**Kick-off: cable entrance fitting for the 2 x 2 in duct**

Installers cut openings in the sidewall of our hinged-cover duct to lead patch cables out. The raw edges kink and scuff the cables. We need a fitting that lines the opening and guides cables round it.

**Duct (fixed)**
- 50.8 mm square outside; floor 3 mm; wall 2 mm nominal, 1.5 to 2.5 mm in the field.
- The closed cover's lips hang to 39 mm above the duct's base, inside the wall and up to 3 mm outside it.
- The opening's shape is ours to choose. Installers cut it with hand tools and a template.

**Needs**
- No cable bends tighter than 25.4 mm, our cabling rule, from either direction in the duct, leaving left, right, straight out or down.
- Eight 5.5 mm cables, two deep. Cords with plugs on both ends go in without threading.
- Outside, cables are guided up to 40 mm above the base; nothing stands above the duct's top.
- At most 130 mm along the duct, 50 mm out from the wall and 12 mm into the duct.
- Passing cable pull of 20 N: sideways, outward or down.
- Goes on and off by hand without tools, under 20 N. Stays on with the cover open, also on overhead ducts.
- At most 30 g.
- Indoors, up to 60 °C; UL 94 V-0.

**Business**
- 20,000 a year.
- Works cost USD 0.50 at most, packed, without tooling.
- Our maker is a small plastics moulder. Its toolroom builds only tools that open in one direction, without side movements, and it has no assembly staff.

# The design

**What the cable does at the opening**

A cable runs along the duct, turns out through the wall, and may then turn back along the outside. That is up to half a circle on one guide. At 25.4 mm radius, half a circle is 50.8 mm deep, so depth across the wall is the first thing to place.

An edging strip on the cut wall is cheapest, but its radius is a few millimetres. A closed ring with a flared mouth has the radius, but plugs would have to be threaded through it. I choose two upright curved wings, back to back, joined by an arched floor and open at the top. They are mirrored, so cables may come from either side.

**Where the wall passes through the wings**

With the wall on the wings' centre line, 26 mm would stand in the duct, against 12 mm allowed. I move the wall's outer face 15.8 mm behind the centre. The fitting then reaches 42.4 mm out and about 9 mm in.

Each wing wraps about 225 degrees. Its front end stops where its face runs parallel to the duct, and its rear tip curls back to the wall. Below the wing's rim, the cut edge lies in its hollow, where no cable can touch it.

**Throat and length**

The wing axes are 78 mm apart. The radius is 25.4 mm at the top and grows downward with 1.5 degrees of draft, so the throat is 27.2 mm wide at the top and 26.2 mm at the crest of the floor. Four 5.5 mm cables side by side need 22 mm. Each extra millimetre of throat adds one to the length, which is now 117 mm.

The floor is an arch of 25.4 mm radius with its crest 25.4 mm above the base, so that its front ends vertical. A flatter arch of 26.5 mm radius, with its crest at 22 mm, would end about 10 degrees short, and a cable pulled straight down would turn the rest over the unrounded lower edge. Round seams of 3 mm join it to the wings, so that a cable pulled aslant does not wedge in a crease.

**Two heights**

A level top under the cover's lips, at 39 mm, could not guide cables at 40 mm outside. A level top at 45 mm would hit the lips. So the wings are 45 mm high in front and 37.5 mm behind, with a ramp between them. At 39 mm height the ramp is 3.8 mm outside the wall, clear of the lips. Its foot has a 2 mm radius, because the wings are spread in use and a sharp corner there could crack.

**Holding on without a latch**

Screws need tools. A hook that snaps under the wall needs an undercut, which complicates a tool without side movements. The wings are already curved springs, so I let them grip.

- A main rib in each hollow bears on the wall's outer face.
- A tip rib near each rear tip bears on the inner face. Its edge slopes 5 degrees.
- The slot between them is about 2.6 mm at the main rib's foot, where a bevel helps the wall in, and 0.6 mm at the top.

A 2.5 mm wall therefore just enters, and a 2 mm wall springs each wing open by 1.4 mm. I estimate 4 N at each tip rib, with as much on each main rib. With friction of 0.3, sliding takes 0.3 x 4 contacts x 4 N = 4.8 N, about twenty times the weight.

The shell is 2 mm thick. At 3 mm the wings would be (3/2)³ = 3.4 times as stiff. The 6.5 N I estimate for a 2.5 mm wall would become 22 N, over the 20 N allowed, and the mass would pass 30 g.

**The opening and its sill**

The template cuts the wall 47.5 mm wide, which leaves about 0.2 mm between each cut edge and the hollow face at the low rim. Breaking the wall out down to the duct's floor would be simpler, but I keep a sill 12 mm above the base, 3.2 mm under the arch, because the fitting would otherwise lean only on the edge of the duct's floor. A 2.5 mm wall meets the curved hollow sooner, so the template has a second line for walls over 2 mm: 48.5 mm wide, with the same sill.

The fitting's rear edge is raised 3 mm and sits on the duct's floor. The front edge is then level with the base.

**Cables that pull down**

A 20 N pull over the front of the floor acts 43 mm in front of the wing tips, where the fitting rests on the duct's floor, and tips it. The tip ribs hold at the top, and a rib under the arch bears on the sill about 35 mm lower: 20 x 43 / 35 = 25 N.

That rib is 18 mm long and 1.4 mm thick. Loaded at its foot, 15.9 mm below the arch, it would see over 65 MPa alone, beyond the 40 MPa yield of the plastic. So a gusset backs it. Halfway up, 8 mm above the load, the two have a section modulus of about 21 mm³ and see 25 x 8 / 21 = 10 MPa. The gusset's front edge sweeps into the arch at 27 mm radius, so that its end is no notch. A bevel 3 mm across and 2 mm high leads rib and gusset past the sill during fitting.

**Material and moulding**

The material is dark grey flame-retardant ABS. Polypropylene would creep more and lose its grip. A polycarbonate blend is tougher but dearer; I keep it in reserve, should a stronger floor rib not be enough at 60 °C.

The fitting is one injection moulding. Separate wings and floor would need assembly staff. At 20,000 a year a steel tool pays. It opens upward:

- The upper half forms the cable faces, so no parting line crosses them.
- The lower half forms the hollows, ribs and underside, and holds the piece.
- Wing faces have 1.5 degrees of draft; ribs and wing ends have 0.5.
- Wing ribs are 1.5 mm thick at the top, 75% of the wall. Slight sink behind them is accepted.
- Each main rib carries a 2.5 mm round bead for an ejector pin to push on.
- One gate sits under the middle of the floor's front edge, trimmed flush.

**From the press to the duct**

Nothing is bought in and nothing is joined. The moulder trims, inspects and bags. On site:

1. Open the cover and move the cables clear.
2. Cut the wall twice by the template, score it at the sill, break the piece out and deburr.
3. Slide the fitting down with the cut edges behind the main ribs, onto the duct's floor.
4. Lay the cables in and close the cover.

**Check against the brief**

- Bend radius: met on the wing and floor faces, 25.4 mm or more, for cables leaving left, right, straight out or down. The arch ends vertical at the base, so a cable pulled straight down leaves it without turning over the lower edge.
- Eight cables, two deep: met; 26 mm wide, and 37.5 - 25.4 = 12.1 mm from crest to low rim, against 11 mm for two layers.
- Plugs without threading: met; the top is open.
- Cover: met, but closely; at the ramp's rounded foot the lips clear the wings by about 0.8 mm.
- Guide height outside: met from 5 mm outside the wall, just beyond the cover's lips; 45 mm at the front, below the duct's top.
- Room: met; 117 mm long of 130, 42.4 mm out of 50, about 9 mm in of 12.
- Wall of 1.5 to 2.5 mm: to be tested. The template's second line serves walls above 2 mm, but the thickest enters the slot with less than 0.1 mm to spare. Moulding tolerance can use that up, so the tip ribs must slope 6 degrees instead of 5 before release, which adds about 0.2 mm there.
- Pull of 20 N: not yet met at 60 °C. Under a 22 mm crest, with the floor rib 12.8 mm deep, I estimate a peak of 25 MPa. The longer rib can raise it to 25 x 15.9 / 12.8 = 31 MPa, a factor of 1.3 on the 40 MPa yield at room temperature. At 60 °C ABS keeps only about 70% of that, 28 MPa, so the floor rib and gusset must be thickened from 1.4 to about 1.8 mm before the test, for an estimated 24 MPa. I also estimate a dip of about 2.5 degrees under a downward pull. For sideways and outward pulls, the stress and the wings' hold on the wall are still to be worked out.
- Hand force under 20 N: to be tested; estimated at 5 N, and 6.5 N on the thickest wall. Both are rough, as the high arch may stiffen the wings.
- Staying on: to be tested. A 1.5 mm wall gives an estimated 3.1 N, against a weight of 0.23 N, but creep at 60 °C will lower it; by how much has to be worked out from the resin's creep data.
- Mass: met; 18.6 cm³ x 1.22 g/cm³ = 23 g, against 30 g.
- V-0: to be tested. The resin is rated at 1.6 mm and the shell is 2 mm, but the ribs are thinner, down to about 0.6 mm at their bevelled feet. They need a grade rated that thin, or must be thickened.
- Cost: not costed. One piece, a plain two-part tool, ABS and no fasteners serve it. Resin, press time, trimming and packing have to be summed against the USD 0.50.
- Tooling and labour: met; no side movements and no assembly.

The price of having no latch is that a cable snagged upward can pull the fitting off at about 5 N. The closed cover prevents this, as its lips hang 39 - 37.5 = 1.5 mm above the low rim; after work with the cover open, the fitting is pressed down onto the duct's floor again before closing. While the cover is open only the grip holds, so this point stays open: the buyer has to say whether 5 N is enough there, also overhead, or a latch must be added. Cables are lifted out before it is removed.

design.py (build123d, millimetres) builds the pieces and their assembly, and ends with product, the parts list, where each made piece names the folder of its shop programs. Its other words: bodies: what moves as one, the first standing still; order: each copy with the way it comes from, and how far; stands: false if it is held, hung or bolted down; mounted: what a wall, door or bench holds; part_of: the larger machine; carries: the load of its use; yearly: how many are made in a year; spec: the ratings, loads, sizes and flows of such a product; tools: tool points with their payload.

FILE: design.py
"""Bend radius trumpet for the sidewall of a 2 x 2 in hinged-cover cable duct: one ABS moulding.

x runs along the duct, +y points into it, z = 0 is the level of its base.
Its rear edge sits on the duct's floor, and its wings clip it to the wall.
It is drawn as moulded, with the wings free.
"""
import math

from build123d import *


WALL = 2
EDGE_DRAFT = 0.5  # ribs, beads and the ends of the wings
EDGE_RADIUS = 0.4  # rims and ends of the cable faces

# The maker's own 2 x 2 in duct; the template cuts its wall out 47.5 wide, down to a sill 12 above the base
DUCT_WALL = 2
DUCT_FLOOR = 3  # as thick as the rear edge is raised; the edge sits on it
DUCT_Y = 15.8  # the wall's outer face: the main ribs bear on it beside the opening, the floor rib on the sill
GRIP = 1.4  # each tip rib springs its wing open by so much, and presses on the wall's inner face with 4 N

# Wings
BEND_RADIUS = 25.4  # at the top edge, where it is least
WING_DRAFT = 1.5
WING_X = 39  # axis of each wing from the middle
TIP_Y = 17.5  # the rear tips end parallel to the duct's wall
HEIGHT = 45
LOW_HEIGHT = 37.5  # the part that passes under the duct's cover
STEP_Y = 10  # top of the ramp between the two heights
STEP_ANGLE = 18
STEP_FILLET = 2  # at the ramp's foot, against a crack when the wings are spread
CORNER_RADIUS = 2  # lower front corners

# Floor
FLOOR_RADIUS = BEND_RADIUS
CREST = FLOOR_RADIUS  # so that the arch ends vertical at the base, for cables pulled down
BLEND = 3

# Wing ribs
RIB = 1.5  # at the top; draft leaves 1.2 at the foot
RIB_FILLET = 0.5  # at the roots
MAIN_RIB_END_X = 27.5
MAIN_RIB_HEIGHT = 13.5  # its foot stays above the seam between wing and floor
MAIN_RIB_CORNER = 3
MAIN_RIB_LEAD = (0.8, 4)  # bevel on the wall's side of its foot, across and high
BEAD_X = 22.6  # seat of an ejector pin on each main rib
BEAD_D = 2.5
TIP_RIB_X = 50.2
TIP_RIB_HEIGHT = 17.5
TIP_RIB_CORNER = 2
TIP_RIB_RAMP = 5  # degrees; its foot clears the wall, and the grip builds up as it slides home

# Floor rib
FLOOR_RIB = 1.4  # at the root; draft leaves 1.1 at the foot, so that it fills
FLOOR_RIB_LENGTH = 18  # one blade across the middle
FLOOR_RIB_FOOT = 1.6  # low enough to catch the duct's floor where no sill is left
FLOOR_RIB_TAPER = 3  # of its lower corners
FLOOR_RIB_LEAD = (3, 2)  # bevel under rib and gusset that leads them past the sill, across and high
GUSSET_Y = -6  # where the gusset runs out under the arch
GUSSET_RADIUS = 27  # its front edge sweeps into the arch, so that its end is no notch
GUSSET_FOOT = 5

CABLE_PULL = 20  # newtons in use

FLOOR_AXIS_Z = CREST - FLOOR_RADIUS
REACH = 70  # of the trimming cuts, past every face
RIB_STOCK = 1  # above the low rim, until the step trims the ribs


def lean(height, angle):
    return height * math.tan(math.radians(angle))


def wing_radius(z):
    return BEND_RADIUS + lean(HEIGHT - z, WING_DRAFT)


def mid_wall(radius, offset):
    """How far from its axis the middle of a round wall is met, on a line that passes the axis at offset."""
    return math.sqrt((radius - WALL / 2) ** 2 - offset**2)


def steps():
    """What is cut off at the rear: the step down under the cover, and the room for the duct's floor."""
    ramp_foot = (STEP_Y + lean(HEIGHT - LOW_HEIGHT, STEP_ANGLE), LOW_HEIGHT)
    with BuildPart() as cuts:
        with BuildSketch(Plane.YZ) as outline:
            Polygon((STEP_Y, HEIGHT), ramp_foot, (REACH, LOW_HEIGHT), (REACH, HEIGHT), align=None)
            fillet(outline.vertices().sort_by_distance(ramp_foot)[0], STEP_FILLET)
            Rectangle(REACH, DUCT_FLOOR, align=Align.MIN)
        extrude(amount=REACH, both=True)
    return cuts.part


def guide_body(inset=0):
    """Two upright cones and the barrel between them: the cable faces, or the hollow faces with inset = WALL."""
    low = FLOOR_AXIS_Z - FLOOR_RADIUS - 2 * BLEND
    with BuildPart() as body:
        # One wing and half the floor, blended all round, then cut off at the base
        with Locations((WING_X, 0, low)):
            Cone(wing_radius(low) - inset, BEND_RADIUS - inset, HEIGHT - low, align=(Align.CENTER, Align.CENTER, Align.MIN))
        with BuildSketch(Plane.YZ):
            with Locations(Location((0, FLOOR_AXIS_Z), -90)):
                Circle(FLOOR_RADIUS - inset)
        extrude(amount=WING_X)
        fillet(body.edges().filter_by(GeomType.BSPLINE), BLEND + inset)
        split(bisect_by=Plane.XY)
        mirror(about=Plane.YZ)
        add(steps(), mode=Mode.SUBTRACT)
    return body.part


def wing_openings():
    """The side of each wing that is open to the duct's wall, between its front end and its rear tip."""
    with BuildPart() as openings:
        with BuildSketch():
            with Locations((WING_X, TIP_Y)):
                Rectangle(REACH, REACH, align=(Align.MIN, Align.MAX))
        extrude(amount=HEIGHT)
        draft(openings.faces().filter_by(Axis.Z, reverse=True), Plane.XY, -EDGE_DRAFT)
        mirror(about=Plane.YZ)
    return openings.part


def outer_body():
    """The trumpet before it is hollowed, with every edge rounded that a cable is drawn over."""
    with BuildPart() as body:
        add(guide_body())
        add(wing_openings(), mode=Mode.SUBTRACT)
        wing_edges = body.faces().filter_by(GeomType.CONE).edges()
        fillet([edge for edge in wing_edges if edge.bounding_box().max.Z > LOW_HEIGHT - WALL], EDGE_RADIUS)
    return body.part


def front_corners():
    """What is rounded off the lower front corner of each wing."""
    with BuildPart() as corners:
        with BuildSketch(Plane.XZ):
            with Locations((WING_X - CORNER_RADIUS - lean(CORNER_RADIUS, EDGE_DRAFT), CORNER_RADIUS)):
                Rectangle(REACH, CORNER_RADIUS, align=(Align.MIN, Align.MAX))
                Circle(CORNER_RADIUS, mode=Mode.SUBTRACT)
        extrude(amount=REACH)
        mirror(about=Plane.YZ)
    return corners.part


def blade(length, height, corner, end_draft=EDGE_DRAFT):
    """A rib that runs along +x and hangs from z = 0, with a round corner under its free end and stock on top."""
    with BuildPart() as rib:
        with BuildSketch(Plane.XY.offset(RIB_STOCK)):
            Rectangle(length, RIB, align=(Align.MIN, Align.CENTER))
        extrude(amount=-RIB_STOCK - height)
        draft(rib.faces().sort_by(Axis.X)[-1], Plane.XY, -end_draft)
        draft(rib.faces().filter_by(Axis.Y), Plane.XY, -EDGE_DRAFT)
        fillet(rib.faces().sort_by(Axis.Z)[0].edges().sort_by(Axis.X)[-1], corner)
    return rib.part


def lead_in(foot, across, high):
    """What is bevelled off a rib that bears on the wall's outer face, at its foot z = foot."""
    with BuildPart() as wedge:
        with BuildSketch(Plane.YZ):
            with Locations((DUCT_Y, foot)):
                Polygon((-across, 0), (0, 0), (0, high), align=None)
        extrude(amount=REACH, both=True)
    return wedge.part


def floor_rib():
    """Hangs under the arch and keeps the trumpet from tipping when cables pull down; a gusset backs it."""
    y = DUCT_Y - FLOOR_RIB / 2
    root, gusset_root = (FLOOR_AXIS_Z + mid_wall(FLOOR_RADIUS, at) for at in (y, GUSSET_Y))
    with BuildPart() as rib:
        with BuildSketch(Plane.XY.offset(root)):
            with Locations((0, y)):
                Rectangle(FLOOR_RIB_LENGTH, FLOOR_RIB)
        extrude(amount=FLOOR_RIB_FOOT - root)
        draft(rib.faces().filter_by(Axis.Z, reverse=True), Plane.XY.offset(root), -EDGE_DRAFT)
        chamfer(rib.faces().sort_by(Axis.Z)[0].edges().filter_by(Axis.Y), FLOOR_RIB_TAPER)
        with BuildSketch(Plane.YZ):
            with BuildLine():
                back = Polyline((y - GUSSET_FOOT, 0), (y + FLOOR_RIB / 4, 0), (y, root))
                RadiusArc(back @ 1, (GUSSET_Y, gusset_root), WALL / 2 - FLOOR_RADIUS)
                RadiusArc((GUSSET_Y, gusset_root), back @ 0, GUSSET_RADIUS)
            make_face()
        extrude(amount=FLOOR_RIB / 2, both=True)
        draft(rib.faces().filter_by(Axis.X), Plane.XY.offset(gusset_root - WALL), -EDGE_DRAFT)
        fillet([edge for edge in rib.edges() if edge.is_interior and edge.length > root / 2], RIB_FILLET)
        add(lead_in(0, *FLOOR_RIB_LEAD), mode=Mode.SUBTRACT)
    return rib.part


def wing_ribs():
    """The four ribs that grip the duct's wall between them, each rooted in the middle of the shell."""
    radius = wing_radius(LOW_HEIGHT)
    y, foot = DUCT_Y - RIB / 2, LOW_HEIGHT - MAIN_RIB_HEIGHT
    main_root = WING_X - mid_wall(radius, y)
    tip_root = mid_wall(radius, TIP_RIB_X - WING_X)
    main_rib = blade(MAIN_RIB_END_X - main_root, MAIN_RIB_HEIGHT, MAIN_RIB_CORNER)
    tip_rib = blade(tip_root - (DUCT_Y + DUCT_WALL - GRIP), TIP_RIB_HEIGHT, TIP_RIB_CORNER, TIP_RIB_RAMP)
    with BuildPart() as ribs:
        with Locations((main_root, y, LOW_HEIGHT)):
            add(main_rib)
        with BuildSketch(Plane.XY.offset(LOW_HEIGHT + RIB_STOCK)):
            with Locations(Location((BEAD_X, DUCT_Y - RIB), 90)):
                Circle(BEAD_D / 2)
        extrude(amount=-RIB_STOCK - MAIN_RIB_HEIGHT, taper=EDGE_DRAFT)
        fillet([edge for edge in ribs.edges(Select.NEW) if edge.length > MAIN_RIB_HEIGHT], RIB_FILLET)
        add(lead_in(foot, *MAIN_RIB_LEAD), mode=Mode.SUBTRACT)
        with Locations((TIP_RIB_X, tip_root, LOW_HEIGHT)):
            add(tip_rib, rotation=(0, 0, -90))
        mirror(about=Plane.YZ)
        add(steps(), mode=Mode.SUBTRACT)  # their tops follow the rim, so that no steel lies over them
    return ribs.part


def make_trumpet():
    with BuildPart() as trumpet:
        add(outer_body())
        add(guide_body(WALL), mode=Mode.SUBTRACT)  # an even wall
        add(front_corners(), mode=Mode.SUBTRACT)
        add([wing_ribs(), floor_rib()])
        fillet(trumpet.edges(Select.NEW).filter_by_position(Axis.Z, 0, LOW_HEIGHT - WALL), RIB_FILLET)
    return trumpet.part


if __name__ == "__main__":
    trumpet = make_trumpet()
    assembly = Compound(children=[
        Location((0, 0, 0)) * trumpet,  # Trumpet-1
    ])

product = {
    "name": "Bend radius trumpet for a cable duct sidewall",
    "yearly": 20000,
    "pieces": {"Trumpet": {"folder": "trumpet", "material": "ABS V0", "finish": "#34383b plastic"}},
    "bodies": {"trumpet": ["Trumpet-1"]},
    "order": [{"put": ["Trumpet-1"]}],
    "stands": False,
    "mounted": ["Trumpet-1"],  # clipped to the duct's wall, and seated on its floor
    "part_of": "2 x 2 in cable duct",
    "carries": [{"on": ["Trumpet-1"], "newtons": CABLE_PULL}],
    "spec": {
        "size": [117, 53, HEIGHT],
        "grams": 23,  # 18.6 cm3 of flame-retardant ABS at 1.22 g/cm3
        "mates": [],  # the duct's wall has the maker's own sizes
        "swap": {"pull": [0, 0, 1], "grip": "Trumpet-1", "tools": False},  # it has no latch: it pulls off against the wings' grip with about 5 N, once the duct's cover is open
        "loads": [{"on": "Trumpet-1", "newtons": CABLE_PULL, "way": [1, 0, 0], "at": [WING_X - wing_radius(LOW_HEIGHT), 0, LOW_HEIGHT]}],
    },
}
